# Rock gripper for a robot arm

**What and who for**
- A robotics laboratory is rehearsing how to pick up boulders on small bodies in space.
- It needs an arm-mounted gripper that holds bare rock with many small hooks (microspines) that catch in the surface.
- Often only one face of the boulder can be reached.

**Volume**
- 2 a year.

**The rock**
- Rough, porous basalt slabs and faced mock-up boulders, at least 800 mm across.
- The outermost hooks must reach rock that stands 100 mm above or 130 mm below the plane of the level hooks.

**Load and duty**
- Payload 18 kg under Earth gravity.
- Works facing down, sideways and overhead.
- Grips or releases within 30 s. Brings its hooks to the rock, or clear of it, within 15 s.
- Keeps its hold when the power is cut.
- Lasts a test campaign of 2,000 grips.
- If a hook stays snagged as the tool lifts off, damage is limited to something a technician can replace at the bench.

**Size and mass**
- At most 750 mm across and 450 mm from robot flange to hook tips, with the hooks level.
- At most 12 kg. The arm carries 30 kg, rock included.

**Interfaces**
- Robot flange ISO 9409-1-80-6-M8.
- 24 V DC, 3 A, and an RS-485 pair, from the arm through the centre of the flange. The arm's stop button cuts the 24 V.

**Environment**
- Indoor test hall with dry basalt dust and grit.

**Service**
- Worn hooks are changed in the laboratory with hand tools.

The designer's answer:

## 1. Holding one face of a boulder

The payload pulls with 18 × 9.81 = 177 N. Jaws that close round the rock lose at once: the rock is 800 mm across and the tool may be only 750 mm. Suction leaks on porous basalt. So hooks all round the tool are dragged toward its axis, and their sideways pulls balance each other through the rock.

## 2. Letting each group of hooks search for itself

On a rigid plate of hooks, the first few to catch would stop the rest. I put three steel points on each of many thin blades.

- **Blade:** 1.5 mm 7075-T6 with a round hoop that opens at about 2 N/mm. A closed loop meets a rod after 4.6 mm, at about 9 N.
- **Hooks:** set at 55° and stepped by 0.6 mm, so that they lie level once the load has turned the toe.
- **Cassette:** 27 blades between two cheeks, 56 mm wide, with PTFE dividers.

24 cassettes hold 648 blades and 1,944 hooks.

## 3. Sixteen arms for 24 cassettes

One arm per cassette is the simple choice. But 24 hinge pins, each 20 mm long, need a circle of at least 24 × 20 / 2π = 76 mm radius, and the base has 70.5 mm. Sixteen arms stand 24.7 mm apart on a 63 mm radius.

- Eight inner arms carry one cassette each. Eight outer arms carry a yoke with two.
- A yoke swivels 8° each way, which shares the drag between its pair. Every cassette rolls 20° each way.
- Arms swing 30° up and 45° down. The worst-placed outer hook, with its arm drawn in and its yoke swivelled, still reaches about 110 mm up and 145 mm down.
- Torsion springs turn the arms toward the rock, with 2 mm wire outside and 1.4 mm inside. The outer coil closes to an 18.35 mm bore at the upper stop (22 × 1108/1198 − 2), so its mandrel is 16.5 mm.

## 4. One motor pulling sixteen ropes

Sixteen motors would mean sixteen drives and sets of wires to fit round a 141 mm base. One motor raises a plate that pulls all the ropes, each through its own spring, so an arm that catches early doesn't stop the others. The plate travels 45 mm: 15 mm of arm slide and 30 mm of spring.

- **Force needed:** if every arm catches at once, 8 × 45 × (3 + 1.5) N/mm = 1,620 N.
- **Force at hand:** 3 N m on a Tr12 × 2 screw at 26% efficiency gives 2π × 3 × 0.26 / 0.002 = 2,450 N.
- **Rope:** 1 mm stainless, at most about 136 N against 600 N breaking load. It turns round a lip of 7 mm radius.
- **Holding:** a ball screw would run back without a brake. This lead angle is 3.3°, so the screw locks itself.

## 5. Lifting the arms separately

The arms must leave the rock without disturbing the grip drive, so a second, identical motor lifts a ring. Sixteen cords hang from it, one to each arm. The cords only pull, so each arm stops by itself on the rock.

Raised, the arm springs need 8 × (1.08 + 0.25) N m and the weights about 8 × (0.61 + 0.10) N m. On a 17 mm lever that is 960 N, or about 1,100 N with friction. The current limit stalls the lift at 2,000 N.

## 6. Paying for the off-centre lift screw

Two 36 mm motors can't share the axis, so the lift screw stands 40 mm off it. At stall it tilts the lift spider with 2,000 × 0.04 = 80 N m. Three 8 mm rods take this through bushes 32 mm apart.

With the ends taken as pinned 149 mm apart, the worst rod sees 26.7/149 × 109 = 19.5 N m, or about 390 MPa. Soft 303 would bend, so the rods are 420, hardened to 34 HRC. The collar pin's hole runs across the direction of bending, where it weakens the rod least.

## 7. Closing the loads in the housing

Both screws pull down on a bulkhead, which hangs from the deck on three M5 screws. The ropes and cords pull the base up, so the housing between is squeezed. It is 124 mm across with 3 mm walls, in 6061-T6, with spigots that centre each joint.

The can carries the robot flange. A 50 mm rim on its face enters the robot's bore, and an 8 mm dowel sets the angle; the 9 mm screw holes alone would let the can sit 0.5 mm off centre and turned by 0.7°. It goes on the robot first, with six M8 from inside; the gripper then follows with sixteen M4.

## 8. Power and wiring

One board round the motors limits the grip to 500 mV / 330 mΩ = 1.5 A and the lift to 1.06 A. Supply and bus plug in at a four-pin socket inside the can. A microswitch ends each upward stroke. The lift switch's wires loop through a housing slot and run up outside, then in through the film.

## Making two a year

No part justifies a mould.

- **Turned, then milled or drilled where needed:** housing sections, cable guide, spring plate, lift ring, posts, collars, adjusters, spring mandrels, rope terminals, cable anchors.
- **Milled:** spider, ring lugs, bulkhead, barrels, brackets, yokes, cassette backs.
- **Turned, hardened and ground:** guide rods, slide shafts, stems, all in 420.
- **Laser-cut:** blades, cheeks, thrust discs, bearing cap, socket plate, switch pad.
- **Cut from thin sheet:** PTFE dividers.
- **Coiled:** arm, return and series springs.
- **Bought:** motors, lead screws, bearings, bushes, couplings, ropes' end fittings, ceramic fairleads, hook points, switches, pins and screws.

## Assembly and service

1. Glue the hooks, stack blades and dividers, and bond the rods into one cheek.
2. Build the arms and screw them under the base from inside.
3. Lower in the lift, the guide rods and the spring plate. Push each rope's ball up through its spring and slip the terminal on under it.
4. Fit bulkhead, bearings, cap, couplings, posts and switches. Tie the lift cords.
5. Add the lower section, then the middle section with both motors. Tighten the couplings through its windows, then the three M5 screws through its deck.
6. Fit board, socket, can and film. The can comes off again to go on the robot. Level the arms with the adjusters on the ring.

For worn hooks, four M2 screws free a blade pack from its back. On the bench its loose cheek slides off, and the blades come off the rods. A grip rope is slow to change: the housing comes apart down to the bulkhead.

## Check against the brief

- **Payload 18 kg: missed.** The hold is estimated at 175 to 215 N if the hooks catch after 10 mm of drag, but only 155 to 185 N after 13 mm, against 177 N. There is no real margin. The inner cassettes carry about two thirds. The series springs must be stiffer, by an amount to be worked out against the grip drive's 2,450 N and the room in the drum. Until pull tests facing down, sideways and overhead show a clear margin, a catch line from a fixed point above must secure every lifted rock, with its slack taken up as the rock rises. The model below has neither these stiffer springs nor the longer arm springs and wider base asked for under Overhead, and both changes hold up its release.
- **Sideways: missed until it is worked out, and in doubt.** The rock then pulls along its face with 177 N and also tips away from the tool. I have estimated only the straight pull. This load must be worked out too before the series springs are chosen. The 130 mm reach is missed here as well: with the lowest outer arm 45° toward the rock, its spring gives 1.08 × 15/90 = 0.18 N m against about 0.5 N m of weight. The longer arm springs asked for under Overhead must cover this too.
- **Reach 100 mm up, 130 mm down: met facing down**, about 110 and 145 mm. With all arms fully down and drawn in, inner cassettes have little room to roll and neighbouring yokes can touch. The room left there must be worked out before release, and the yokes narrowed, or the swivel and roll reduced, to suit.
- **Across 750 mm: met**, about 665 mm with yokes swivelled.
- **Height 450 mm: met**, 392 mm.
- **Mass 12 kg: met on estimate**, 8.5 to 9.1 kg. With the rock that is at most 9.1 + 18 = 27.1 kg, against the arm's 30 kg.
- **Grip in 30 s: met**, 45 mm at 2 mm/s = 22.5 s.
- **Approach or clear in 15 s: met**, 25 mm at 2 mm/s = 12.5 s.
- **Hold without power: met**, by the self-locking screws: their lead angle is 3.3°, and even a low friction coefficient of 0.1 holds up to 5.7°.
- **Supply 3 A: met**, about 2.7 A with both drives at their limits.
- **Flange: met.** The screws, the face, the 50 mm centring rim and the 8 mm dowel hole are to the standard's sizes.
- **Overhead: missed.** The outer arms are expected to hang about 3° short of level until the ropes tighten. Only the ropes press them further toward the rock, so the 130 mm reach is unproven there. The outer arm springs must carry the arms through the full 45°. That takes longer coils, which would run into the next arm, so the hinges must move outward on a wider base; how far, and the extra load on the lift, have to be worked out.
- **2,000 grips: to be tested.** The outer arm springs reach 1,380 MPa at the upper stop. That suits thousands of strokes, not millions.
- **Snagged hook: to be tested.** The lift cord should part at about 600 N, before the arm's shaft bends at about 840 N. That guards only against the lift drive. If the robot itself pulls away, an outer shaft would bend at about 70 N across its hooks. So a spare shaft, already pinned into its yoke, comes with each gripper and is kept at the bench.
- **Dust: to be tested.** Film covers the windows round the screws, but nothing is sealed, and the slots in the base and the can's windows are open.
- **Hook change: met**, with a hex key, though the screws between the two cassettes of a yoke have only 19 mm of room.

The bearing cap takes the upward thrust when a drive runs down onto its stop. Stalled at its 1.5 A limit, the grip drive pushes with 2,450 × 1.5 / 1.3 = 2,830 N. Half of this acts 6.5 mm off the line of the cap's screws, and so puts 9.2 N m on the 11.2 mm of metal beside them. A 2 mm cap would see about 1,230 MPa and bend. The cap is 6 mm thick and sees about 137 MPa, against 275 MPa at yield. Homing is to run at reduced current all the same, though the model has only the fixed limits yet, because a motor that is stopped dead hits harder than it pulls.

design.py (build123d, millimetres) builds the pieces and their assembly, and ends with product, the parts list, where each made piece names the folder of its shop programs. Its other words: bodies: what moves as one, the first standing still; joins: how the copies of a body hold; joints: a tree, each at 0 in the pose drawn; stops: copies that meet at the end of a range; couples: gears, screws, belts and cables; followers: pushed along until they touch; springs: their two ends; cables: drawn only; order: each copy with the way it comes from, and how far; show: about six seconds of the product at work; stands: false if it is held, hung or bolted down; mounted: what a wall, door or bench holds; part_of: the larger machine; yearly: how many are made in a year; spec: the ratings, loads, sizes and flows of such a product; drives: what moves each axis; tools: tool points with their payload. Part 1 of 3:

FILE: design.py
"""Microspine rock gripper: 24 cassettes of hooked blades on 16 cable-pulled arms round a flanged housing."""

import math

from build123d import *


# Screws and fits
CLEAR = {2: 2.4, 2.5: 2.9, 3: 3.4, 4: 4.5, 5: 5.5, 8: 9}  # clearance holes
PITCH = {2: 0.4, 2.5: 0.45, 3: 0.5, 4: 0.7, 5: 0.8, 8: 1.25}
RUN = 0.03  # comes off a running shaft
SPIGOT_PLAY, SPIGOT_H, SPIGOT_SEAT = 0.08, 1.8, 2
LEAD = 0.3  # lead-in chamfers
RELIEF_W = 1  # thread reliefs
FLAT_PLAY = 0.05  # round the flats that key a shaft's end

# Housing; heights are above the hook tips, angles from the first slot
HOUSING_A = -104
BASE_Z, LOWER_Z, MIDDLE_Z, CAN_Z, TOP_Z = 36, 110, 177, 253, 392
BASE_H, LOWER_H, MIDDLE_H, CAN_H = LOWER_Z - BASE_Z, MIDDLE_Z - LOWER_Z, CAN_Z - MIDDLE_Z, TOP_Z - CAN_Z
SHELL_R, BORE_R, FLANGE_R, BOLT_R = 62, 59, 72.5, 68
BASE_R, BASE_BORE_R, FLOOR_T = 70.5, 63.5, 6
FOOT_T, FLANGE_T = 6, 7
SLOT_W, SLOT_H, SLOT_AS = 48, 57, (0, 120, 240)
FOOT_THREAD, KEY_HOLE = 7, 3.3  # a straight key reaches each foot screw through the flange above
FOOT_AS = (27, 43.5, 76.5, 93, 145.5, 163.5, 197.5, 213, 267, 280.5, 316.5, 333)  # three at the back stand aside from the screws above
PORT_W, PORT_H, PORT_R, PORTS = 30, 52, 8, 6  # windows behind the film
DECK_T = 6
DECK_Z = CAN_Z - SPIGOT_SEAT
WINDOW_W, WINDOW_H, WINDOW_Z, WINDOW_AS = 30, 98, 65, (0, 60, 180, 240)
LID_T, FACE_H, CAN_EDGE = 14, 3, 2
FACE_D, TOOL_PCD, TOOL_THREAD = 100, 80, 8  # ISO 9409-1-80-6-M8
DISH_D, DISH_H, DISH_R, TOOL_BORE = 44, 5, 20, 25
TOOL_RIM_D, TOOL_RIM_H, TOOL_DOWEL_D, TOOL_DOWEL_L = 49.98, 4, 8, 10  # the rim enters the robot's 50 mm bore
TOOL_HEAD_D, TOOL_HEAD_H = 15, 6  # the can goes on the robot first, centred by the rim on its face and set by a dowel, with six M8 from inside
FILM_T, PATCH_H, PATCH_A, STRIP_AT, STRIP_A = 0.15, 45, 58, 60, 24
TAPE_Z, LEAD_TAPE_H, MOTOR_TAPE_H = 275, 70, 25
HANK_R, HANK_A, HANK_D = 33, -25, 20  # the spare length of the grip encoder's lead, coiled under the tape

# Arms
ARMS = 16
ARM_STEP = 360 / ARMS
ARM_AS = [ARM_STEP * k - HOUSING_A for k in range(ARMS)]
SHAFT_Z, SHAFT_D = 13, 5
HINGE_R, HINGE_Z, PIN_D, PIN_L = 63, 23, 4, 20
ARM_UP, ARM_DOWN, STROKE, ROLL = 30, 45, 15, 20
PIN_BORE, PIN_SEAT = PIN_D + 0.05, PIN_D - 0.02
BARREL_R, BARREL_L, BARREL_W, COLLAR_D, COLLAR_T = 54, 43, 15, 22, 2.5
BARREL_BORE, NECK_W, NECK_L, LEDGE_X = 8, 11, 23, 18
EAR_R, TROUGH, TROUGH_W, TROUGH_L, SLOT_CORNER = 4, 4.3, 6.3, 18, 1.6  # the trough's floor, so far under the pin, meets the bracket's stops
BUSH_D, BUSH_L, BUSH_FLANGE_D, BUSH_FLANGE_T, BUSH_SEAT = 9, 8, 13, 2, 6.5
STOP_R, STOP_D, STOP_L, STOP_SLOT_W, STOP_SLOT_L = 82, 2, 10, 5.2, 18
BRACKET_W, BRACKET_IN, BRACKET_OUT, BRACKET_NOSE, WING_L, WING_T, WING_Y = 6, 14.5, 7.5, 3, 5.5, 4, 15.4
BRACKET_SCREW_RS, BRACKET_HOLE, BRACKET_THREAD = (53.5, 60), 3.2, 5
PEG_R, PEG_HOLE, PEG_D, PEG_H = 67, 4, 3.9, 2
TORSION_D, TORSION_PITCH, TORSION_TURNS, TORSION_FREE, TORSION_SLOPE, TORSION_Y = 24, 2.1, 3.25, 60, 2, 6.7
INNER_TORSION, OUTER_TORSION = 1.4, 2  # wires of the springs that turn the arms toward the rock; overhead the outer ones fall about 3 degrees short of level
LEG_HOLE, LEG_GAP, MANDREL_L, MANDREL_BORE = 2.1, 0.2, 8.8, 3.92
INNER_MANDREL_D, MANDREL_D = 17.5, 16.5  # a coil closes as its arm rises, and is still free on its mandrel at the upper stop
ANCHOR_D, ANCHOR_L, ANCHOR_FLOOR, ROPE_WAY = BARREL_BORE - 0.06, 18, 2, 3.2
ANCHOR_R, SHAFT_R = BARREL_R + BARREL_L + BUSH_FLANGE_T - BUSH_L - ANCHOR_L, 79
ROLL_SLOT_W = 2.5  # passes the stop pin before it is squeezed
FAIRLEAD_D, FAIRLEAD_L, FAIRLEAD_FLANGE_D, FAIRLEAD_FLANGE_T, FAIRLEAD_R, FAIRLEAD_A = BARREL_BORE - 0.05, 3.5, 10, 1, 4, 65
EYE_R, EYE_SCREW_R, EYE_T, EYE_W, EYE_H, EYE_HOLE = 83.5, 87.5, 1, 5, 5, 2
SPRING_D, SPRING_SEAT_D = 7.5, 8
SHAFT_SEAT, SHAFT_AF, SHAFT_FLAT_L, BACK_THREAD = 1.5, 4, 2, 6
SPRING_R = BARREL_R + BARREL_L + BUSH_FLANGE_T
INNER_R, OUTER_R = 117, 252  # backs of the two rings of cassettes
INNER_POCKET, OUTER_POCKET = 2.2, 4  # the return springs bear so far inside the back and under the yoke

# Yoke
YOKE_R, FORK_R, TIP_R, STEM_Y = 121, 197, 212, 37.5
YOKE_TOP, BAR_W, BAR_H, YOKE_FILLET = 22, 6.5, 8, 2.2
PAD_W, ROOT_L, TIP_L, NOSE_L, NOSE_W, PAD_CORNER, LEG_W, LEG_ROUND = 15, 13, 14, 3.5, 8, 1, 13, 6
ROOT_D, ROOT_ROUND = ROOT_L - OUTER_POCKET, 2  # the root leg passes between the inner cassettes when all arms are down and drawn in
STEM_D = 4
YOKE_PIN_X, YOKE_PIN_D, YOKE_PIN_L, YOKE_PIN_BORE, STEM_PIN_D, STEM_PIN_L = ROOT_L - ROOT_D / 2, 2, 12, 2.1, 1.5, 8
SWIVEL, SWIVEL_SLOT_W, SWIVEL_SLOT_H = 8, 6, 5.02  # a yoke swivels until the shaft meets the ends of its slot
YOKE_YAWS = (-1, 2, -6.5, -1, 0.5, 2.5, -3, -1.5)

# Cassette; x runs outward from the back, heights are above the hook tips
INSIDE_W, CHEEK_T, BACK_T, BACK_H, BACK_SCREW_ZS = 51, 2.5, 5, 20, (0, 6.5)
NOSE_X, NOSE_Z, NOSE_R = 47, 21, 23
CHEEK_SOLE = [(70, 5), (60, 5), (44, 8), (30, 8), (12, 3), (0, 3)]
REAR_WINDOW = [(10.5, 9.5), (31, 17), (31, 31), (9, 20)]
FRONT_WINDOW_X, FRONT_WINDOW_SILL, FRONT_WINDOW_AT, FRONT_WINDOW_R = 37, (19.5, 15), (43, 21), 16
PIVOT, STOP_ROD, LEAF_ROD, ROD_D, ROD_L = (8.5, 6.5), (50, 9.5), (62.5, 24), 2, 60
ROD_SEAT = ROD_D + 0.03  # the rods are bonded into one cheek; the other unscrews to change a blade
BOSS_L, BOSS_W, BOSS_FLANK = 11, 21, [(-9, 13.5), (-3, 18)]
DISC_D, DISC_T, DISC_SLOT_W, DISC_SLOT_T, DISC_PIN_Z, DISC_PLAY = 15, 2.5, 19, 3, 6.5, 0.1
TIE_AT, TOOLING_HOLES, TOOLING_D, TOOLING_DEPTH = (-7, 8.5), [(-4, -5), (-4, 5), (-8.5, -8.5)], 1.5, 3
WELL_DEPTH, OIL_WAY_D, OIL_WAY_A = 11, 1.5, 65  # the tie screw closes an oil well, which feeds the rear stem bush through its wall
STEM_BUSH_D, STEM_BUSH_L = 8, 4
CLIP_GROOVE, GROOVE_W, CLIP_D, CLIP_T = 3.2, 0.65, 7, 0.6  # DIN 6799
STEM_AF, STEM_FLAT_L, STEM_THREAD_L = 3, DISC_T - RELIEF_W, 4.8
TIE_THREAD, CHEEK_THREAD, CHEEK_HOLE = 5, 4.5, 2.2
BLADES, BLADE_T, BLADE_PITCH, DIVIDER_T = 27, 1.5, 1.9, 0.25  # a pack's side play is set to 1 with extra dividers, which are left out
HOOP_Z, HOOP_R, HOOP_W = 20.5, 22.5, 2.6  # the hoop opens at about 2 N/mm
LEAF_W, LEAF_ROOT, BLADE_EYE_R, BLADE_HOLE = 0.65, (13, 5.4), 2.3, 2.2
CLAW_R, MOUTH_A, MOUTH_FLANKS = 3.1, 110, (45, 155)  # the tail's claw reaches under and behind the pivot rod; its mouth is narrower than the rod
TAIL_TOP, TAIL_UNDER = [(25.2, 15), (12, 9.5)], [(28.4, 13.4), (13.5, 7.2)]
TOE_Z, ANKLE_W = 8, 4.5
LOOP_AT, LOOP_L, LOOP_H, LOOP_CORNER, LOOP_WALL = (48.75, 9), 6.5, 7, 1.2, 2  # the loop meets the stop rod after 4.6 mm at the hooks, at 230 MPa in the hoop
HOOK_XS, HOOK_A, HOOK_D, HOOK_HOLE, HOOK_OUT, HOOK_IN, HOOK_LAND = (54.5, 59.5, 64.5), 55, 0.76, 0.8, 3, 3.5, 2.4
HOOK_STEP = 0.6  # each hook stands so much above the one ahead, so that all lie level when the load has turned the toe
HOOK_ROOTS = [(x, HOOK_OUT * math.sin(math.radians(HOOK_A)) + HOOK_STEP * (len(HOOK_XS) - 1 - n)) for n, x in enumerate(HOOK_XS)]
DIVIDER_OUTLINE = [(6, 4), (66, 4), (66, 8), (51, 15), (28, 15), (24, 17), (13, 13.5), (6, 9)]

# Lift
LIFT_UP, LIFT_DOWN = 10, 15  # fully down, the ring clears an arm on its upper stop
RING_Z, RING_T, RING_IN, RING_OUT, RIM_R, RIM_H, LIFT_ROPE_R = 52, 5, 73, 87, 78.5, 7, 83
ADJUSTER_AF, ADJUSTER_HEAD, ADJUSTER_L, ADJUSTER_BORE, ADJUSTER_Z = 6, 7, 11, 2, RING_Z
LUG_W, LUG_T, LUG_RISER, LUG_TIP, LUG_SCREW_R, LUG_FOOT_Y, LUG_THREAD = 20, 4, 6, 56, 66, 5.5, 6
SPIDER_Z, SPIDER_T, HUB_OUT, SPOKE_W, COLUMN_W, COLUMN_T, COLUMN_H = 61, 8, 52, 30, 28, 18, 40
HEEL_D, HEEL_H = 17.5, SPIDER_Z - LIFT_DOWN - BASE_Z - FLOOR_T  # the lift's lower stop
LIFT_A, LIFT_R = 60, 40  # the lift screw

# Grip
GRIP_TRAVEL = 45
PLATE_Z, PLATE_T, PLATE_R, PLATE_FLAT = 133, 8, 54, 30.5  # the flat passes the lift nut
DRUM_Z, DRUM_R, DRUM_FLOOR, DRUM_GAP, DRUM_HOLLOW_D, DRUM_HOLLOW_L = 47, 32.5, 4, 0.5, 25, 79  # the plate's hub is a drum with a bore for each series spring
NUT_SEAT_D, NUT_SEAT_L, NUT_THREAD, SCREW_WAY = 17.05, 16, 8.5, 14
GUIDE_R, GUIDE_D, GUIDE_BUSH_D, GUIDE_BUSH_L, GUIDE_SEAT, GUIDE_THREAD = 46, 8, 10, 8, 3, 11
GUIDE_END_D, GUIDE_END_L, GUIDE_LIFT = 6, 6, 0.3
STOP_COLLAR_D, STOP_COLLAR_AF, STOP_COLLAR_Z = 14, 12, SPIDER_Z + COLUMN_H + LIFT_UP
STOP_COLLAR_L = PLATE_Z - STOP_COLLAR_Z
GRIP_ROPE_D, LIFT_ROPE_D = 1, 1.2  # stainless wire rope 7 x 49 that breaks at 600 N; braided Vectran cord
ROPE_RS, SPRING_BORES, LIP_LANDINGS = (21.5, 27.5), (12.4, 8.2), (20, 0)  # of an outer and an inner arm: its spring's place and bore, and the angle at which its rope meets the lip
LIP_R, LIP_H, LIP_WRAP, LIP_BORE_R, LIP_SEAT_R, LIP_TIGHT = 7, 13, 70, 28, 31, 0.09
SERIES_Z, SERIES_L = DRUM_Z + DRUM_FLOOR, 88
TERMINAL_Z, TERMINAL_H, TERMINAL_PLAY, TERMINAL_SPIGOT, SPRING_PLAY = SERIES_Z + SERIES_L, 6, 0.2, 4, 0.4
KEYHOLE_SLIT, BALL_SEAT, ROPE_MOUTH = 2, 3, 5
BALL_D, SHANK_D, SHANK_L, NIPPLE_D, NIPPLE_L, SLEEVE_D, SLEEVE_L = 3, 1.7, 3.5, 4.5, 3, 2.8, 18
BALL_Z = TERMINAL_Z + TERMINAL_H - BALL_SEAT + math.sqrt(BALL_D**2 - KEYHOLE_SLIT**2) / 2

# Springs: wire, outside diameter, active coils, free length
INNER_RETURN, OUTER_RETURN = (0.5, SPRING_D, 5, 25), (0.7, SPRING_D, 10, 37.5)
INNER_SERIES, OUTER_SERIES = (1.1, 7.8, 33, 88.5), (1.6, 12, 20, 88.5)  # shot-peened music wire, 1.5 and 3 N/mm
INNER_FITTED, OUTER_FITTED = INNER_R + INNER_POCKET - SPRING_R, YOKE_R + OUTER_POCKET - SPRING_R

# Drives
SCREW_D, SCREW_LEAD, JOURNAL_D, END_D, END_L, LOCK_L = 12, 2, 8, 6, 8, 9.5  # Tr12 x 2
GRIP_THREAD_L, LIFT_THREAD_L, TAIL_L, TAIL_BUSH_D = 156, 150, 7, 8
NUT_D, NUT_L, NUT_T, NUT_PILOT_D, NUT_PILOT_L, NUT_SPAN = 18, 20, 5, 15, 4, 27
BEARING_D, BEARING_W, BEARING_LIP_D = 22, 7, 18
BULKHEAD_Z, BULKHEAD_H, BULKHEAD_HUB, BULKHEAD_ARM, BULKHEAD_FILLET = 191, 16.5, 18.5, 22, 5.5
BEARING_SEAT = 2 * BEARING_W + 0.2
BEARING_Z, CAP_Z = BULKHEAD_Z + BULKHEAD_H - BEARING_SEAT, BULKHEAD_Z + BULKHEAD_H
CAP_T, CAP_SCREW_Y, CAP_THREAD, SWITCH_THREAD = 6, 15, 7, 4.2
POST_D, POST_SEAT_D, POST_SEAT = 10, 10.1, 3
POST_L, CROWN_H = DECK_Z - DECK_T - CAP_Z + POST_SEAT, BULKHEAD_Z - GRIP_TRAVEL - PLATE_Z
GUIDE_Z = BASE_Z + FLOOR_T + GUIDE_LIFT - GUIDE_END_L  # a rod stands on its shoulder until the post screw draws it up
GUIDE_L, GUIDE_PIN_Z = BULKHEAD_Z + GUIDE_SEAT - GUIDE_Z, STOP_COLLAR_Z + STOP_COLLAR_L / 2 - GUIDE_Z
COUPLING_Z, COUPLING_D, COUPLING_L, COUPLING_HUB = 217, 20, 22, 8
END_FLAT, MOTOR_FLAT, SET_L, SET_AS = 2.5, 3, 6, (180, LIFT_A)
SET_SCREWS = [(END_FLAT, COUPLING_HUB / 2), (MOTOR_FLAT, COUPLING_L - COUPLING_HUB / 2)]
MOTOR_D, GEAR_L, MOTOR_L, ENCODER_L, MOTOR_BOSS_D, MOTOR_BOSS_H, MOTOR_PCD, MOTOR_SHAFT_D, MOTOR_SHAFT_L = 36, 39.5, 57, 14, 22, 2.5, 28, 8, 20
MOTOR_SEAT_D = MOTOR_BOSS_D + 0.1
MOTOR_RPM, MOTOR_NM, MOTOR_AMPS, SUPPLY_VOLTS, SCREW_EFFICIENCY = 60, 3, 1.3, 24, 0.26
SHUNTS = {"grip": 330, "lift": 470}  # milliohms; a bridge limits its motor at 500 mV

# Switches and board
SWITCH_L, SWITCH_H, SWITCH_T, SWITCH_BELOW, SWITCH_PITCH, PLUNGER_X, PLUNGER_FREE, PLUNGER_PRESS = 19.8, 10.2, 6.4, 2.9, 9.5, -2.5, 8.9, 0.9
TAB_XS, TAB_L = (-8, 0.8, 8), 6.4
LIFT_SWITCH_A, SWITCH_FLAT_R, SWITCH_PAD = -31, 69.5, (24, 14, 3)
LIFT_SWITCH_Z = RING_Z + RIM_H + LIFT_UP - PLUNGER_PRESS + PLUNGER_FREE
GRIP_SWITCH_X, STRIKER_H = 42, 2.8
GRIP_SWITCH_Z = PLATE_Z + PLATE_T + STRIKER_H + GRIP_TRAVEL - PLUNGER_PRESS + PLUNGER_FREE
STRIKER_AT = (GRIP_SWITCH_X - PLUNGER_X, -(BULKHEAD_ARM + SWITCH_T) / 2)
BOARD_A, BOARD_R, BOARD_GAP_R, BOARD_END, BOARD_T, BOARD_LIFT = 150, 56, 20, -22, 1.6, 10
BOARD_HOLES = [(-50, -8), (50, -8), (-22, 46), (22, 46)]
WIRE_WAY_A, WIRE_WAY_R, BOARD_NOTCH_R = -40, 53, 5
GROMMET_HOLE, GROMMET_PANEL, GROMMET_BORE, GROMMET_D, GROMMET_LIP, GROMMET_SEAT_D = 6, 1.5, 4, 9, 1.5, 11
SOCKET_AT, SOCKET_HOLE, SOCKET_LIFT, SOCKET_PLATE_T = (0, 42), 12.2, 30, 2  # GX12 panel socket
BOARD_Z = DECK_Z + BOARD_LIFT
SOCKET_Z = BOARD_Z + BOARD_T + SOCKET_LIFT
PLUGS = {"supply": (0, 30), "grip motor": (-36, -17), "lift motor": (36, -17), "grip switch": (-46, 19), "lift switch": (-40, 29)}
PLUG_PITCH, PLUG_H = 2.5, 7  # JST XH
WIRE_EXIT_A, WIRE_EXIT_Z, WIRE_EXIT_D = -53, 196, 6
WIRE_LOOP = [(68, -16, 97, 180), (68, -14, 119, 0), (81, -31, 114, -90)]  # radius, angle, height and heading of the lift switch's wires
POWER_WIRE, ENCODER_LEAD, SIGNAL_WIRE, WIRE_BEND = 1.6, 2.4, 1.2, 8
RED_WAY = [(20, -66, 375), (36, -56, 362), (46, -32, 338), (46, -14, 331), (46, -4, 323), (46, 4, 310), (44, 6, 290)]  # radius, angle and height of the grip motor's wires
BLACK_WAY = [(18, -42, 375), (35, -22, 365), (45, -5, 345), (46, 2, 334), (46, 8, 314), (41, 2, 290)]
BLUE_WAY = [(50, -42, 343), (51, -36, 325), (50, -22, 305), (49, -14, 288)]
MOTOR_PLUG, MOTOR_PLUG_Y, SOCKET_PIN_R, SOCKET_PIN_L = (15, 5, 4.5), -7, 2.7, 10

UP, DOWN = (Align.CENTER, Align.CENTER, Align.MIN), (Align.CENTER, Align.CENTER, Align.MAX)


def polar(r, a):
    return (r * math.cos(math.radians(a)), r * math.sin(math.radians(a)))


def turned(point, a):
    (x, y), (c, s) = point[:2], polar(1, a)
    return (x * c - y * s, x * s + y * c, *point[2:])


def radial_plane(a, r, z):
    """A sketch plane on the housing's side: x along the wall, y upward."""
    return Plane((*polar(r, a), z), x_dir=(*polar(1, a + 90), 0), z_dir=(*polar(1, a), 0))


def relief_d(d):
    return d - 1.4 * PITCH[d]


def lathe_section(points):
    with BuildSketch(Plane.XZ) as section:
        Polygon(*points, align=None)
    return section.sketch


def hole(at, way, d, depth):
    """A flat-bottomed hole from a point along a direction."""
    return Solid.make_cylinder(d / 2, depth, Plane(at, z_dir=way))


def seat(d, depth=None):
    """A bore with a lead-in, at the current locations."""
    return CounterSinkHole(d / 2, d / 2 + LEAD, depth, 90)


def tapped(at, way, d, depth):
    """A blind thread with the tap drill's run-out beyond it."""
    return hole(at, way, d, depth) + hole(at, way, d - PITCH[d], depth + 3 * PITCH[d])


def flats(af):
    """What is milled off a shaft to leave two flats."""
    with BuildSketch() as cuts, GridLocations(2 * af, 0, 2, 1):
        Rectangle(af, 2 * af)
    return cuts.sketch


TOOL_HOLES = [polar(TOOL_PCD / 2, a) for a in range(30, 360, 60)]
PORT_AS = [360 / PORTS * n for n in range(PORTS)]
LIFT_AT = polar(LIFT_R, LIFT_A)
GUIDES = [polar(GUIDE_R, a) for a in SLOT_AS]
DRIVES = [(0, 0), LIFT_AT]
BOLTS = [polar(BOLT_R, a) for a in ARM_AS]
FEET = [polar(BOLT_R, a) for a in FOOT_AS]
BRACKET_SCREWS = [polar(r, a) for a in ARM_AS for r in BRACKET_SCREW_RS]
PEGS = [polar(PEG_R, a) for a in ARM_AS]
MOTOR_SCREWS = [turned((x + u, v), LIFT_A) for x in (0, LIFT_R) for u, v in (polar(MOTOR_PCD / 2, 45 + 90 * n) for n in range(4))]
CAP_SCREWS = [turned((x, s * CAP_SCREW_Y), LIFT_A) for x in (0, LIFT_R) for s in (-1, 1)]
GRIP_NUT_A = ARM_AS[1] - 90  # its screws stand between the outer springs
NUT_SCREWS = [turned((x, s * NUT_SPAN / 2), a) for x, a in ((0, GRIP_NUT_A), (LIFT_R, LIFT_A)) for s in (-1, 1)]
LUG_FEET = [(RING_IN + LUG_RISER / 2, s * LUG_FOOT_Y) for s in (-1, 1)]
STANDOFFS = [turned(p, BOARD_A) for p in BOARD_HOLES]
WIRE_WAY = polar(WIRE_WAY_R, WIRE_WAY_A)
SPRING_PLACES = [polar(ROPE_RS[k % 2], a) for k, a in enumerate(ARM_AS)]
ADJUSTERS = [polar(LIFT_ROPE_R, a) for a in ARM_AS]
LUG_SCREWS = [polar(LUG_SCREW_R, a) for a in SLOT_AS]
RING_SCREWS = [turned(p, a) for a in SLOT_AS for p in LUG_FEET]
SWITCH_SEAT = radial_plane(LIFT_SWITCH_A, SWITCH_FLAT_R, LIFT_SWITCH_Z - BASE_Z)
SWITCH_SEAT_H = SWITCH_PAD[1] + 2
GRIP_SWITCH_HOLES = [(GRIP_SWITCH_X + s * SWITCH_PITCH / 2, -BULKHEAD_ARM / 2, GRIP_SWITCH_Z - BULKHEAD_Z) for s in (-1, 1)]


# Housing


def spigot(bore_r):
    """The section of a spigot under a flange, from the bore outward."""
    r = bore_r - SPIGOT_PLAY / 2
    return [(BORE_R, -SPIGOT_H), (r - LEAD, -SPIGOT_H), (r, LEAD - SPIGOT_H), (r, 0), (FLANGE_R, 0)]


def top_flange(high):
    """The section of a flange with the seat for a spigot, from the shell upward."""
    return [(SHELL_R, high - FLANGE_T), (FLANGE_R, high - FLANGE_T), (FLANGE_R, high), (SHELL_R + LEAD, high), (SHELL_R, high - LEAD), (SHELL_R, high - SPIGOT_SEAT)]


def window():
    with BuildSketch() as slot:
        SlotOverall(WINDOW_H, WINDOW_W, rotation=90)
    return slot.sketch


def port():
    with BuildSketch() as opening:
        RectangleRounded(PORT_W, PORT_H, PORT_R)
    return opening.sketch


def slots():
    with BuildSketch() as gaps, PolarLocations(SHELL_R, len(SLOT_AS)):
        Rectangle(SLOT_W, SLOT_W)
    return gaps.sketch


def can_section():
    shoulder, lid = CAN_H - FACE_H, CAN_H - LID_T
    with BuildSketch() as section:
        with BuildLine():
            dish = RadiusArc((DISH_D / 2, CAN_H + TOOL_RIM_H), (TOOL_BORE / 2, CAN_H - DISH_H), DISH_R)
            Polyline(dish @ 1, (TOOL_BORE / 2, lid), (BORE_R, lid), *spigot(SHELL_R), (FLANGE_R, FOOT_T), (SHELL_R, FOOT_T), (SHELL_R, shoulder),
                     (FACE_D / 2 + FACE_H / 2, shoulder), (FACE_D / 2, CAN_H - FACE_H / 2), (FACE_D / 2, CAN_H), (TOOL_RIM_D / 2, CAN_H), (TOOL_RIM_D / 2, CAN_H + TOOL_RIM_H), dish @ 0)
        make_face()
        for corner in ((SHELL_R, shoulder), (SHELL_R, FOOT_T)):
            fillet(section.vertices().sort_by_distance((*corner, 0))[0], CAN_EDGE)
        for corner in ((FACE_D / 2, CAN_H), (TOOL_RIM_D / 2, CAN_H + TOOL_RIM_H), (FLANGE_R, FOOT_T)):
            chamfer(section.vertices().sort_by_distance((*corner, 0))[0], LEAD)
    return section.sketch


def make_can():
    with BuildPart() as can:
        revolve(Plane.XZ * can_section())
        for a in WINDOW_AS:
            extrude(radial_plane(a, SHELL_R + 1, WINDOW_Z) * window(), -10, mode=Mode.SUBTRACT)
        with Locations(*[(*p, CAN_H) for p in TOOL_HOLES]):
            seat(CLEAR[TOOL_THREAD], LID_T)
        with Locations((*polar(TOOL_PCD / 2, 0), CAN_H)):
            seat(TOOL_DOWEL_D, TOOL_DOWEL_L)
        add([hole((*p, CAN_H - LID_T), (0, 0, 1), TOOL_HEAD_D, TOOL_HEAD_H) for p in TOOL_HOLES], mode=Mode.SUBTRACT)
        with Locations(*[(*p, FOOT_T) for p in BOLTS]):
            Hole(CLEAR[4] / 2, FOOT_T)
    return can.part


def make_middle_section():
    deck = MIDDLE_H - SPIGOT_SEAT
    with BuildPart() as middle:
        revolve(lathe_section([*spigot(SHELL_R), (FLANGE_R, FLANGE_T), (SHELL_R, FLANGE_T), *top_flange(MIDDLE_H),
                               (0, deck), (0, deck - DECK_T), (BORE_R, deck - DECK_T)]))
        for a in PORT_AS:
            extrude(radial_plane(a, SHELL_R + 1, MIDDLE_H / 2) * port(), -10, mode=Mode.SUBTRACT)
        with Locations(*[(*p, FLANGE_T) for p in BOLTS]):
            Hole(CLEAR[3] / 2, FLANGE_T)
        with Locations(*[(*p, MIDDLE_H) for p in BOLTS]):
            Hole(4 / 2, FLANGE_T)  # the key for the M3 screws below passes through these threads
        for places, d in ((MOTOR_SCREWS, CLEAR[3]), (GUIDES, CLEAR[5]), (STANDOFFS, 3)):
            with Locations(*[(*p, deck) for p in places]):
                Hole(d / 2, DECK_T)
        with Locations(*[(*p, deck) for p in DRIVES]):
            seat(MOTOR_SEAT_D, DECK_T)
        with Locations((*WIRE_WAY, deck)):
            CounterBoreHole(GROMMET_HOLE / 2, GROMMET_SEAT_D / 2, DECK_T - GROMMET_PANEL, DECK_T)
    return middle.part


def make_lower_section():
    with BuildPart() as lower:
        revolve(lathe_section([*spigot(BASE_BORE_R), (FLANGE_R, FOOT_T), (SHELL_R, FOOT_T), *top_flange(LOWER_H), (BORE_R, LOWER_H - SPIGOT_SEAT)]))
        extrude(Plane.XY.offset(SLOT_H) * slots(), -LOWER_H, mode=Mode.SUBTRACT)
        with Locations(*[(*p, FOOT_T) for p in FEET]):
            Hole(CLEAR[3] / 2, FOOT_T)
        with Locations(*[(*p, LOWER_H) for p in BOLTS]):
            Hole(3 / 2, FLANGE_T)
        with Locations(*[(*p, LOWER_H) for p in FEET]):
            Hole(KEY_HOLE / 2, FLANGE_T)
    return lower.part


def make_base():
    with BuildPart() as base:
        revolve(lathe_section([(LIP_SEAT_R, LEAD), (LIP_SEAT_R + LEAD, 0), (BASE_R, 0), (BASE_R, BASE_H - FOOT_T), (FLANGE_R, BASE_H - FOOT_T), (FLANGE_R, BASE_H),
                               (BASE_BORE_R + LEAD, BASE_H), (BASE_BORE_R, BASE_H - LEAD), (BASE_BORE_R, FLOOR_T), (LIP_SEAT_R, FLOOR_T)]))
        extrude(Plane.XY.offset(FLOOR_T) * slots(), BASE_H, mode=Mode.SUBTRACT)
        with BuildSketch(SWITCH_SEAT):
            Rectangle(2 * SWITCH_PAD[0], SWITCH_SEAT_H)
        extrude(amount=3, mode=Mode.SUBTRACT)
        with Locations(SWITCH_SEAT), GridLocations(SWITCH_PITCH, 0, 2, 1):
            Hole(2 / 2, 8)
        with Locations(*[(*p, FLOOR_T) for p in BRACKET_SCREWS]):
            Hole(BRACKET_HOLE / 2, FLOOR_T)
        with Locations(*[Location(p, (180, 0, 0)) for p in PEGS]):
            seat(PEG_HOLE, PEG_H + 0.5)
        for places, d in ((GUIDES, GUIDE_END_D), ([LIFT_AT], TAIL_BUSH_D)):
            with Locations(*[Location(p, (180, 0, 0)) for p in places]):
                seat(d, FLOOR_T)
        add([tapped((*p, BASE_H), (0, 0, -1), 3, FOOT_THREAD) for p in FEET], mode=Mode.SUBTRACT)
    return base.part


def cable_guide_section():
    bore, fit = LIP_BORE_R, LIP_SEAT_R + LIP_TIGHT / 2
    with BuildSketch() as section:
        with BuildLine():
            Polyline((bore, LIP_R - LIP_H), (bore, FLOOR_T - LEAD), (bore + LEAD, FLOOR_T), (fit - LEAD, FLOOR_T), (fit, FLOOR_T - 1), (fit, 0),
                     (bore + 2 * LIP_R, 0), (bore + 2 * LIP_R, LIP_R - LIP_H))
            CenterArc((bore + LIP_R, LIP_R - LIP_H), LIP_R, 180, 180)
        make_face()
    return section.sketch


def make_cable_guide():
    with BuildPart() as guide:
        revolve(Plane.XZ * cable_guide_section())
    return guide.part


def make_film_band():
    with BuildPart() as band:
        Cylinder(SHELL_R + FILM_T, MIDDLE_H - 2 * FLANGE_T, align=UP)
        Cylinder(SHELL_R, MIDDLE_H, align=UP, mode=Mode.SUBTRACT)
        with Locations(radial_plane(WIRE_EXIT_A, SHELL_R + 1, WIRE_EXIT_Z - MIDDLE_Z - FLANGE_T)):
            Hole(WIRE_EXIT_D / 2, 4)
    return band.part


def make_film_patch():
    with BuildPart() as patch:
        Cylinder(SHELL_R + FILM_T, PATCH_H, PATCH_A, align=None)
        Cylinder(SHELL_R, PATCH_H, align=UP, mode=Mode.SUBTRACT)
    return patch.part


def make_film_strip():
    with BuildPart() as strip:
        revolve(lathe_section([(SHELL_R, 0), (FLANGE_R, 0), (FLANGE_R, FILM_T), (SHELL_R, FILM_T)]), revolution_arc=STRIP_A)
    return strip.part


def make_lead_tape():
    flank = math.degrees(math.acos((MOTOR_D - HANK_D) / 2 / HANK_R))
    with BuildPart() as tape:
        with BuildSketch():
            for t, mode in ((FILM_T, Mode.ADD), (0, Mode.SUBTRACT)):
                with BuildLine():
                    on_motor = CenterArc((0, 0), MOTOR_D / 2 + t, flank, 360 - 2 * flank)
                    on_hank = CenterArc((HANK_R, 0), HANK_D / 2 + t, -flank, 2 * flank)
                    Line(on_motor @ 1, on_hank @ 0)
                    Line(on_hank @ 1, on_motor @ 0)
                make_face(mode=mode)
        extrude(amount=LEAD_TAPE_H)
    return tape.part


def make_motor_tape():
    # Keeps dust out of the joint of motor and gearbox
    with BuildPart() as tape:
        Cylinder(MOTOR_D / 2 + FILM_T, MOTOR_TAPE_H, align=UP)
        Hole(MOTOR_D / 2)
    return tape.part


# Drives


def bulkhead_outline():
    with BuildSketch() as outline:
        with Locations(Rot(0, 0, LIFT_A)), Locations((LIFT_R / 2, 0)):
            SlotCenterToCenter(LIFT_R, 2 * BULKHEAD_HUB)
        with PolarLocations(GUIDE_R / 2, len(SLOT_AS)):
            RectangleRounded(GUIDE_R + BULKHEAD_ARM, BULKHEAD_ARM, 4)
        offset(amount=BULKHEAD_FILLET)
        offset(amount=-BULKHEAD_FILLET)
    return outline.sketch


def make_bulkhead():
    with BuildPart() as bulkhead:
        extrude(bulkhead_outline(), BULKHEAD_H)
        with Locations(*[(*p, BULKHEAD_H) for p in DRIVES]):
            Hole(BEARING_LIP_D / 2)
            seat(BEARING_D, BEARING_SEAT)
        with Locations(*[Location(p, (180, 0, 0)) for p in GUIDES]):
            Hole(CLEAR[5] / 2)
            seat(GUIDE_D, GUIDE_SEAT)
        with Locations(*[(*p, BULKHEAD_H) for p in GUIDES]):
            seat(POST_SEAT_D, POST_SEAT)
        add([tapped((*p, BULKHEAD_H), (0, 0, -1), 3, CAP_THREAD) for p in CAP_SCREWS], mode=Mode.SUBTRACT)
        add([tapped(p, (0, 1, 0), 2, SWITCH_THREAD) for p in GRIP_SWITCH_HOLES], mode=Mode.SUBTRACT)
    return bulkhead.part


def make_bearing_cap():
    with BuildPart() as cap:
        with BuildSketch():
            SlotCenterToCenter(LIFT_R, 2 * BULKHEAD_HUB)
            with GridLocations(LIFT_R, 0, 2, 1):
                Circle(BEARING_LIP_D / 2 + 0.5, mode=Mode.SUBTRACT)
            with GridLocations(LIFT_R, 2 * CAP_SCREW_Y, 2, 2):
                Circle(CLEAR[3] / 2, mode=Mode.SUBTRACT)
        extrude(amount=CAP_T)
    return cap.part


def make_post():
    with BuildPart() as post:
        Cylinder(POST_D / 2, POST_L, align=UP)
        chamfer(post.edges().filter_by(GeomType.CIRCLE), LEAD)
        Hole(CLEAR[5] / 2)
    return post.part


def make_guide_rod():
    # Hardened, because the lift screw stands off the axis and its thrust bends the rods
    r, end = (GUIDE_D - RUN) / 2, (GUIDE_END_D - RUN) / 2
    with BuildPart() as rod:
        revolve(lathe_section([(0, 0), (end - 2 * LEAD, 0), (end, 2 * LEAD), (end, GUIDE_END_L), (r - LEAD, GUIDE_END_L), (r, GUIDE_END_L + LEAD), (r, GUIDE_L - LEAD), (r - LEAD, GUIDE_L), (0, GUIDE_L)]))
        add(tapped((0, 0, GUIDE_L), (0, 0, -1), 5, GUIDE_THREAD), mode=Mode.SUBTRACT)
        with Locations(Location((0, 0, GUIDE_PIN_Z), (0, 90, 0))):
            Hole(STOP_D / 2)
    return rod.part


def make_stop_collar():
    # Ends the lift's travel upward and the grip's downward; a spanner holds the guide rod by its flats
    with BuildPart() as collar:
        Cylinder(STOP_COLLAR_D / 2, STOP_COLLAR_L, align=UP)
        Hole(GUIDE_D / 2)
        chamfer(collar.edges().filter_by(GeomType.CIRCLE), LEAD)
        extrude(flats(STOP_COLLAR_AF), STOP_COLLAR_L, mode=Mode.SUBTRACT)
        with Locations(Location((0, 0, STOP_COLLAR_L / 2), (0, 90, 0))):
            Hole(STOP_D / 2)
    return collar.part


DRUM_FOOT, SPRING_BORE_L = DRUM_Z - PLATE_Z, PLATE_Z + CROWN_H - SERIES_Z


def turned_plate():
    # The drum's crown meets the bulkhead before the switch is pressed home
    with BuildPart() as plate:
        revolve(lathe_section([(0, DRUM_FOOT), (DRUM_R - LEAD, DRUM_FOOT), (DRUM_R, DRUM_FOOT + LEAD), (DRUM_R, 0), (PLATE_R - LEAD, 0), (PLATE_R, LEAD),
                               (PLATE_R, PLATE_T - LEAD), (PLATE_R - LEAD, PLATE_T), (DRUM_R, PLATE_T), (DRUM_R, CROWN_H), (0, CROWN_H)]))
        with Locations((0, 0, CROWN_H)):
            CounterBoreHole(SCREW_WAY / 2, DRUM_HOLLOW_D / 2, DRUM_HOLLOW_L)
        with Locations(Location((0, 0, DRUM_FOOT), (180, 0, 0))):
            seat(NUT_SEAT_D, NUT_SEAT_L)
    return plate.part


def make_spring_plate():
    with BuildPart() as plate:
        add(turned_plate())
        split(bisect_by=radial_plane(LIFT_A, PLATE_FLAT, 0), keep=Keep.BOTTOM)
        for n, d in enumerate(SPRING_BORES):
            with Locations(*[(*p, CROWN_H) for p in SPRING_PLACES[n::2]]):
                seat(d, SPRING_BORE_L)
        with Locations(*[Location((*p, DRUM_FOOT), (180, 0, 0)) for p in SPRING_PLACES]):
            CounterSinkHole(ROPE_WAY / 2, ROPE_MOUTH / 2, DRUM_FLOOR, 90)
        with Locations(*[(*p, PLATE_T) for p in GUIDES]):
            seat(GUIDE_BUSH_D, PLATE_T)
        with Locations(STRIKER_AT):
            Hole(4 / 2)
        add([tapped((*p, DRUM_FOOT), (0, 0, 1), 4, NUT_THREAD) for p in NUT_SCREWS[:2]], mode=Mode.SUBTRACT)
    return plate.part


def rope_terminal(bore, spring):
    """A piston on top of a series spring; the rope goes in by the slit, and its ball drops into the seat."""
    r, spigot_r = (bore - TERMINAL_PLAY) / 2, (spring[1] - SPRING_PLAY) / 2 - spring[0]
    with BuildPart() as terminal:
        Cylinder(r, TERMINAL_H, align=UP)
        chamfer(terminal.edges().filter_by(GeomType.CIRCLE), LEAD)
        Cylinder(spigot_r, TERMINAL_SPIGOT, align=DOWN)
        chamfer(terminal.edges().group_by(Axis.Z)[0], LEAD)
        with Locations((0, 0, TERMINAL_H)):
            CounterBoreHole(KEYHOLE_SLIT / 2, ROPE_WAY / 2, BALL_SEAT)
        with Locations((-r, 0)):
            Box(2 * r, KEYHOLE_SLIT, 2 * TERMINAL_H, mode=Mode.SUBTRACT)
    return terminal.part


def make_outer_rope_terminal():
    return rope_terminal(SPRING_BORES[0], OUTER_SERIES)


def make_rope_terminal():
    return rope_terminal(SPRING_BORES[1], INNER_SERIES)


def spider_outline():
    with BuildSketch() as outline:
        Circle(HUB_OUT)
        with PolarLocations((RING_IN - 0.1) / 2, len(SLOT_AS)):
            Rectangle(RING_IN - 0.1, SPOKE_W)
        fillet(outline.vertices().filter_by(lambda v: math.hypot(v.X, v.Y) < HUB_OUT + 1), 9)
        with BuildSketch(mode=Mode.SUBTRACT):
            Circle(DRUM_R + DRUM_GAP)
            split(bisect_by=radial_plane(LIFT_A, PLATE_FLAT + DRUM_GAP, 0), keep=Keep.BOTTOM)
    return outline.sketch


def columns():
    with BuildSketch() as sections, PolarLocations(GUIDE_R, len(SLOT_AS)):
        SlotOverall(COLUMN_W, COLUMN_T, rotation=90)
    return sections.sketch


def make_lift_spider():
    with BuildPart() as spider:
        extrude(spider_outline(), SPIDER_T)
        extrude(columns(), COLUMN_H)
        with Locations(LIFT_AT):
            Cylinder(HEEL_D / 2, HEEL_H, align=DOWN)
        for places, d in ((NUT_SCREWS[2:], 4), (LUG_SCREWS, 3)):
            with Locations(*places):
                Hole(d / 2)
        with Locations((*LIFT_AT, SPIDER_T)):
            seat(NUT_PILOT_D)
        with Locations(*[(*p, COLUMN_H) for p in GUIDES], *[Location(p, (180, 0, 0)) for p in GUIDES]):
            seat(GUIDE_BUSH_D)
    return spider.part


def make_lift_ring():
    with BuildPart() as ring:
        revolve(lathe_section([(RING_IN, 0), (RING_OUT, 0), (RING_OUT, RING_T), (RIM_R, RING_T), (RIM_R, RIM_H), (RING_IN, RIM_H)]))
        with Locations(*ADJUSTERS):
            Hole(4 / 2)
        with Locations(*RING_SCREWS):
            Hole(CLEAR[3] / 2)
    return ring.part


LUG_H = SPIDER_Z + SPIDER_T - RING_Z - RIM_H
LUG_IN = RING_IN - LUG_SCREW_R
LUG_HOLES = [(x - LUG_SCREW_R, y, -LUG_H) for x, y in LUG_FEET]


def lug_outline():
    with BuildSketch() as outline:
        Polygon((LUG_TIP - LUG_SCREW_R, 0), (0, -LUG_W / 2), (LUG_IN + LUG_RISER, -LUG_W / 2), (LUG_IN + LUG_RISER, LUG_W / 2), (0, LUG_W / 2), align=None)
        fillet(outline.vertices().sort_by(Axis.X)[0], 3)
    return outline.sketch


def make_ring_lug():
    with BuildPart() as lug:
        extrude(lug_outline(), LUG_T)
        with Locations((LUG_IN + LUG_RISER / 2, 0, 0)):
            Box(LUG_RISER, LUG_W, LUG_H, align=DOWN)
        Hole(CLEAR[3] / 2)
        add([tapped(p, (0, 0, 1), 3, LUG_THREAD) for p in LUG_HOLES], mode=Mode.SUBTRACT)
    return lug.part


def make_lift_adjuster():
    r, root = 4 / 2, relief_d(4) / 2
    with BuildPart() as screw:
        with BuildSketch():
            RegularPolygon(ADJUSTER_AF / 2, 6, major_radius=False)
        extrude(amount=ADJUSTER_HEAD)
        revolve(lathe_section([(0, 0), (0, -ADJUSTER_L), (r - LEAD, -ADJUSTER_L), (r, LEAD - ADJUSTER_L), (r, -RELIEF_W), (root, -RELIEF_W), (root, 0)]))
        Hole(ADJUSTER_BORE / 2)
    return screw.part


def make_switch_pad():
    with BuildPart() as pad:
        with BuildSketch():
            RectangleRounded(*SWITCH_PAD[:2], 2)
            with GridLocations(SWITCH_PITCH, 0, 2, 1):
                Circle(CLEAR[2] / 2, mode=Mode.SUBTRACT)
        extrude(amount=SWITCH_PAD[2])
    return pad.part


def board_outline():
    with BuildSketch() as outline:
        Circle(BOARD_R)
        with Locations((0, BOARD_END)):
            Rectangle(2 * BOARD_R, BOARD_R, align=(Align.CENTER, Align.MAX), mode=Mode.SUBTRACT)
        with Locations((0, -BOARD_R / 2)):
            SlotCenterToCenter(BOARD_R, 2 * BOARD_GAP_R, rotation=90, mode=Mode.SUBTRACT)
        with Locations(polar(BOARD_R - 1, WIRE_WAY_A - BOARD_A)):
            Circle(BOARD_NOTCH_R, mode=Mode.SUBTRACT)
    return outline.sketch


def make_driver_board():
    with BuildPart() as board:
        extrude(board_outline(), BOARD_T)
        with Locations(*BOARD_HOLES):
            Hole(3.2 / 2)
    return board.part


def make_socket_plate():
    with BuildPart() as plate:
        with BuildSketch() as outline:
            with Locations((0, BOARD_HOLES[3][1] - SOCKET_AT[1])):
                SlotCenterToCenter(2 * BOARD_HOLES[3][0], 10)
            Circle(11)
            fillet(outline.vertices().filter_by(lambda v: abs(v.X) < 12), 3)
            Circle(SOCKET_HOLE / 2, mode=Mode.SUBTRACT)
            with Locations(*[(x, y - SOCKET_AT[1]) for x, y in BOARD_HOLES[2:]]):
                Circle(CLEAR[3] / 2, mode=Mode.SUBTRACT)
        extrude(amount=SOCKET_PLATE_T)
    return plate.part


# Arms

ROOF_Z = BASE_Z - HINGE_Z
EAR_X, EAR_Z = HINGE_R - BARREL_R, HINGE_Z - SHAFT_Z
BRACKET_HOLES = [(r - HINGE_R, 0, ROOF_Z) for r in BRACKET_SCREW_RS]
PEG_AT = (PEG_R - HINGE_R, 0, ROOF_Z)
TORSION_WRAP = 360 * TORSION_TURNS - TORSION_SLOPE
TORSION_L = TORSION_WRAP / 360 * TORSION_PITCH
LEG_HOLE_AT = ((LEG_HOLE - TORSION_D) / 2, TORSION_Y + TORSION_L, ROOF_Z)


def trough_floor(x, a):
    """The point of the trough's floor at x from the pin, with the arm swung by a."""
    c, s = polar(1, a)
    return (x, (x * s - TROUGH) / c)


def bracket_side():
    """A tongue whose two slopes stop the arm."""
    with BuildSketch() as side:
        Polygon((-BRACKET_IN, ROOF_Z), trough_floor(-BRACKET_IN, -ARM_DOWN), turned((-BRACKET_NOSE, -TROUGH), -ARM_DOWN), turned((0, -TROUGH), (ARM_UP - ARM_DOWN) / 2),
                turned((BRACKET_NOSE, -TROUGH), ARM_UP), trough_floor(BRACKET_OUT, ARM_UP), (BRACKET_OUT, ROOF_Z), align=None)
        fillet(side.vertices().sort_by(Axis.Y)[0], EAR_R)
    return side.sketch

def make_hinge_bracket():
    with BuildPart() as bracket:
        extrude(Plane.XZ * bracket_side(), BRACKET_W / 2, both=True)
        with Locations((-BRACKET_IN, 0, ROOF_Z - WING_T)):
            Box(WING_L, WING_Y, WING_T, align=Align.MIN)
        with Locations(PEG_AT):
            Cylinder(PEG_D / 2, PEG_H, align=UP)
        chamfer(bracket.edges().group_by(Axis.Z)[-1], LEAD)
        with Locations(Plane.XZ):
            Hole(PIN_SEAT / 2)
        with Locations(LEG_HOLE_AT):
            Hole(LEG_HOLE / 2)
        add([tapped(p, (0, 0, -1), 3, BRACKET_THREAD) for p in BRACKET_HOLES], mode=Mode.SUBTRACT)
    return bracket.part


def spring_mandrel(d):
    with BuildPart() as mandrel:
        Cylinder(d / 2, MANDREL_L, align=UP)
        Hole(MANDREL_BORE / 2)
        chamfer(mandrel.edges().filter_by(GeomType.CIRCLE), LEAD)
    return mandrel.part


def make_spring_mandrel():
    return spring_mandrel(MANDREL_D)


def make_inner_spring_mandrel():
    return spring_mandrel(INNER_MANDREL_D)


STOP_SLOT_X = STOP_R - STROKE - STOP_D / 2 - BARREL_R


def stop_slot():
    with BuildSketch(Plane.XZ) as slot, Locations((STOP_SLOT_X + STOP_SLOT_L / 2, 0)):
        RectangleRounded(STOP_SLOT_L, STOP_SLOT_W, SLOT_CORNER)
    return slot.sketch


def trough():
    with BuildSketch() as gap:
        RectangleRounded(2 * TROUGH_L, TROUGH_W, SLOT_CORNER)
    return gap.sketch


def neck():
    """What is milled off each flank beside the torsion springs; it leaves a ledge for the spring's leg."""
    ledge = -STOP_SLOT_W / 2
    with BuildSketch(Plane.XZ) as cut:
        Polygon((-BARREL_W, -BARREL_W), (LEDGE_X, -BARREL_W), (LEDGE_X, ledge), (NECK_L, ledge), (NECK_L, 2 * BARREL_W), (-BARREL_W, 2 * BARREL_W), align=None)
    return cut.sketch


def make_barrel():
    with BuildPart() as barrel:
        with BuildSketch(Plane.XZ):
            Rectangle(BARREL_L - COLLAR_T, BARREL_W, align=(Align.MIN, Align.CENTER))
            with Locations((EAR_X, EAR_Z)):
                Rectangle(2 * EAR_R, EAR_Z, align=(Align.CENTER, Align.MAX))
                Circle(EAR_R)
        extrude(amount=BARREL_W / 2, both=True)
        with BuildSketch(Plane.YZ.offset(BARREL_L)):
            Circle(COLLAR_D / 2)
        extrude(amount=-COLLAR_T)
        for s in (-1, 1):
            extrude(Pos(0, s * NECK_W / 2, 0) * neck(), BARREL_W, dir=(0, s, 0), mode=Mode.SUBTRACT)
        extrude(Plane.XY.offset(EAR_Z - TROUGH) * trough(), BARREL_W, mode=Mode.SUBTRACT)
        with Locations(Plane.ZY):
            seat(BARREL_BORE)
        with Locations(Plane.YZ.offset(BARREL_L)):
            seat(BUSH_D, BUSH_SEAT)
        with Locations(Location((EAR_X, 0, EAR_Z), (90, 0, 0))):
            Hole(PIN_BORE / 2)
        extrude(stop_slot(), BARREL_W, both=True, mode=Mode.SUBTRACT)
        with Locations((EYE_SCREW_R - BARREL_R, 0, BARREL_W / 2)):
            Hole(3 / 2, BARREL_W / 2)
    return barrel.part


ROLL_SLOT_Z = STOP_R + (STOP_D - ROLL_SLOT_W) / 2 - ANCHOR_R


def make_cable_anchor():
    # A piston that holds the rope's nipple and draws the shaft by its stop pin; the shaft's tail rolls in it, and leaves the wire rope untwisted
    with BuildPart() as anchor:
        Cylinder(ANCHOR_D / 2, ANCHOR_L, align=UP)
        Hole(ROPE_WAY / 2)
        chamfer(anchor.edges().filter_by(GeomType.CIRCLE), LEAD)
        with Locations((0, 0, ANCHOR_L)):
            seat(SHAFT_D, ANCHOR_L - ANCHOR_FLOOR)
        with BuildSketch(Plane.XZ), Locations((0, ROLL_SLOT_Z)):
            SlotOverall(STOP_SLOT_W, ROLL_SLOT_W)
        extrude(amount=ANCHOR_D, both=True, mode=Mode.SUBTRACT)
    return anchor.part


INNER_SHAFT_L, OUTER_SHAFT_L = INNER_R + INNER_POCKET + SHAFT_SEAT - SHAFT_R, YOKE_R + ROOT_L - SHAFT_R
YOKE_PIN_Z = YOKE_R + YOKE_PIN_X - SHAFT_R


def slide_shaft(length):
    with BuildPart() as shaft:
        Cylinder((SHAFT_D - RUN) / 2, length, align=UP)
        chamfer(shaft.edges().filter_by(GeomType.CIRCLE), LEAD)
        with Locations(Location((0, 0, STOP_R - SHAFT_R), (90, 0, 0))):
            Hole(STOP_D / 2)
    return shaft.part


def make_inner_shaft():
    with BuildPart() as shaft:
        add(slide_shaft(INNER_SHAFT_L))
        extrude(Plane.XY.offset(INNER_SHAFT_L) * flats(SHAFT_AF), -SHAFT_FLAT_L, mode=Mode.SUBTRACT)
        add(tapped((0, 0, INNER_SHAFT_L), (0, 0, -1), 2.5, BACK_THREAD), mode=Mode.SUBTRACT)
    return shaft.part


def make_outer_shaft():
    with BuildPart() as shaft:
        add(slide_shaft(OUTER_SHAFT_L))
        with Locations(Location((0, 0, YOKE_PIN_Z), (0, 90, 0))):
            Hole(YOKE_PIN_BORE / 2)
    return shaft.part


def coil(spring, length):
    with BuildPart() as tube:
        Cylinder(spring[1] / 2, length, align=UP)
        Hole(spring[1] / 2 - spring[0])
    return tube.part


def make_inner_return_spring():
    return coil(INNER_RETURN, INNER_FITTED)


def make_outer_return_spring():
    return coil(OUTER_RETURN, OUTER_FITTED)


def make_inner_series_spring():
    return coil(INNER_SERIES, SERIES_L)


def make_outer_series_spring():
    return coil(OUTER_SERIES, SERIES_L)


def torsion_legs(wire):
    """Root, direction and length of the leg that stands in the bracket's wing, and of the one that lies on the barrel's ledge."""
    r, (c, s) = (TORSION_D - wire) / 2, polar(1, TORSION_SLOPE)
    return [(Vector(-r, TORSION_Y + TORSION_L, 0), Vector(0, 0, 1), ROOF_Z - LEG_GAP),
            (Vector(-r * s, TORSION_Y, -r * c), Vector(c, 0, -s), (EAR_Z + STOP_SLOT_W / 2 - TORSION_D / 2 * c) / s)]


def torsion_coil(wire):
    with BuildPart() as spring:
        with BuildSketch(Plane.XZ.offset(-TORSION_Y - TORSION_L / 2)):
            Circle(TORSION_D / 2 + 0.02)
            Circle(TORSION_D / 2 - wire - 0.02, mode=Mode.SUBTRACT)
        extrude(amount=(TORSION_L + wire) / 2 + 0.02, both=True)
        for root, way, length in torsion_legs(wire):
            with BuildSketch(Plane(root, z_dir=way)):
                Circle(wire / 2)
            extrude(amount=length)
    return spring.part


def make_torsion_spring():
    return torsion_coil(INNER_TORSION)


def make_outer_torsion_spring():
    return torsion_coil(OUTER_TORSION)


TIP_X, FORK_X = TIP_R - YOKE_R, FORK_R - YOKE_R
YOKE_FOOT, YOKE_PIN_DEPTH = LEG_W / 2, YOKE_PIN_L + 1


def root_pad():
    with BuildSketch() as pad, Locations((ROOT_L / 2, 0)):
        RectangleRounded(ROOT_L, PAD_W, PAD_CORNER)
    return pad.sketch


def tip_pads(width):
    with BuildSketch() as pads, Locations(*[(TIP_X + TIP_L / 2, s * STEM_Y) for s in (-1, 1)]):
        RectangleRounded(TIP_L, width, PAD_CORNER)
    return pads.sketch


def yoke_outline():
    with BuildSketch() as outline:
        add([root_pad(), tip_pads(PAD_W)])
        SlotCenterPoint((FORK_X / 2 + 2, 0), (FORK_X, 0), BAR_W)
        for s in (-1, 1):
            end = Vector(TIP_X + TIP_L / 2 - 2, s * (STEM_Y - 2))
            SlotCenterPoint((Vector(FORK_X, 0) + end) / 2, end, BAR_W)
        RectangleRounded(2 * NOSE_L, NOSE_W, PAD_CORNER)
        offset(amount=YOKE_FILLET)
        offset(amount=-YOKE_FILLET)
    return outline.sketch


def swivel_slot():
    with BuildSketch(Plane.YZ) as slot:
        SlotOverall(SWIVEL_SLOT_W, SWIVEL_SLOT_H)
    return slot.sketch


def make_yoke():
    with BuildPart() as yoke:
        extrude(Plane.XY.offset(YOKE_TOP) * tip_pads(LEG_W), -YOKE_TOP - YOKE_FOOT)
        with BuildSketch(Plane.YZ), Locations((0, YOKE_TOP)), GridLocations(2 * STEM_Y, 0, 2, 1):
            RectangleRounded(LEG_W, 2 * (YOKE_TOP + YOKE_FOOT), LEG_ROUND)
        extrude(amount=TIP_X + TIP_L, mode=Mode.INTERSECT)
        extrude(Plane.XY.offset(YOKE_TOP) * yoke_outline(), -BAR_H)
        with Locations((YOKE_PIN_X, 0, -YOKE_FOOT)):
            Cylinder(ROOT_D / 2, YOKE_TOP + YOKE_FOOT - BAR_H, align=UP, rotation=(0, 0, 90))
        fillet(yoke.edges().sort_by_distance((YOKE_PIN_X, -ROOT_D / 2, -YOKE_FOOT))[0], ROOT_ROUND)
        extrude(swivel_slot(), ROOT_L + 1, mode=Mode.SUBTRACT)
        add(hole((YOKE_PIN_X, 0, -YOKE_FOOT), (0, 0, 1), YOKE_PIN_D, YOKE_PIN_DEPTH), mode=Mode.SUBTRACT)
        with Locations(Plane.YZ.offset(TIP_X + TIP_L)), GridLocations(2 * STEM_Y, 0, 2, 1):
            seat(STEM_D, TIP_L)
        with Locations(Location((TIP_X + TIP_L / 2, 0, 0), (90, 0, 0))):
            Hole(STEM_PIN_D / 2)
    return yoke.part


# Cassettes

DISC_X = BACK_T - DISC_SLOT_T + DISC_PLAY
STEM_L, CLIP_X = OUTER_R + DISC_X - TIP_R, -BOSS_L - DISC_PLAY - CLIP_T
STEM_END = STEM_L + DISC_T + STEM_THREAD_L
GROOVE_Z = OUTER_R + CLIP_X + CLIP_T - GROOVE_W - TIP_R
CHEEK_SCREWS = [(BACK_T / 2, SHAFT_Z + z) for z in BACK_SCREW_ZS]
BACK_HOLES = {s: [(x, s * INSIDE_W / 2, z - SHAFT_Z) for x, z in CHEEK_SCREWS] for s in (-1, 1)}
RODS = [PIVOT, STOP_ROD, LEAF_ROD]


def make_stem():
    r, neck, shoulder, start = (STEM_D - RUN) / 2, relief_d(3) / 2, STEM_L + STEM_FLAT_L, STEM_END - STEM_THREAD_L
    with BuildPart() as stem:
        revolve(lathe_section([(0, 0), (r - LEAD, 0), (r, LEAD), (r, shoulder), (neck, shoulder), (neck, start), (3 / 2, start), (3 / 2, STEM_END - LEAD), (3 / 2 - LEAD, STEM_END), (0, STEM_END)]))
        extrude(Plane.XY.offset(STEM_L) * flats(STEM_AF), STEM_FLAT_L, mode=Mode.SUBTRACT)
        with BuildSketch(Plane.XY.offset(GROOVE_Z)):
            Circle(STEM_D)
            Circle(CLIP_GROOVE / 2, mode=Mode.SUBTRACT)
        extrude(amount=GROOVE_W, mode=Mode.SUBTRACT)
        with Locations(Location((0, 0, TIP_L / 2), (90, 0, 0))):
            Hole(STEM_PIN_D / 2)
    return stem.part
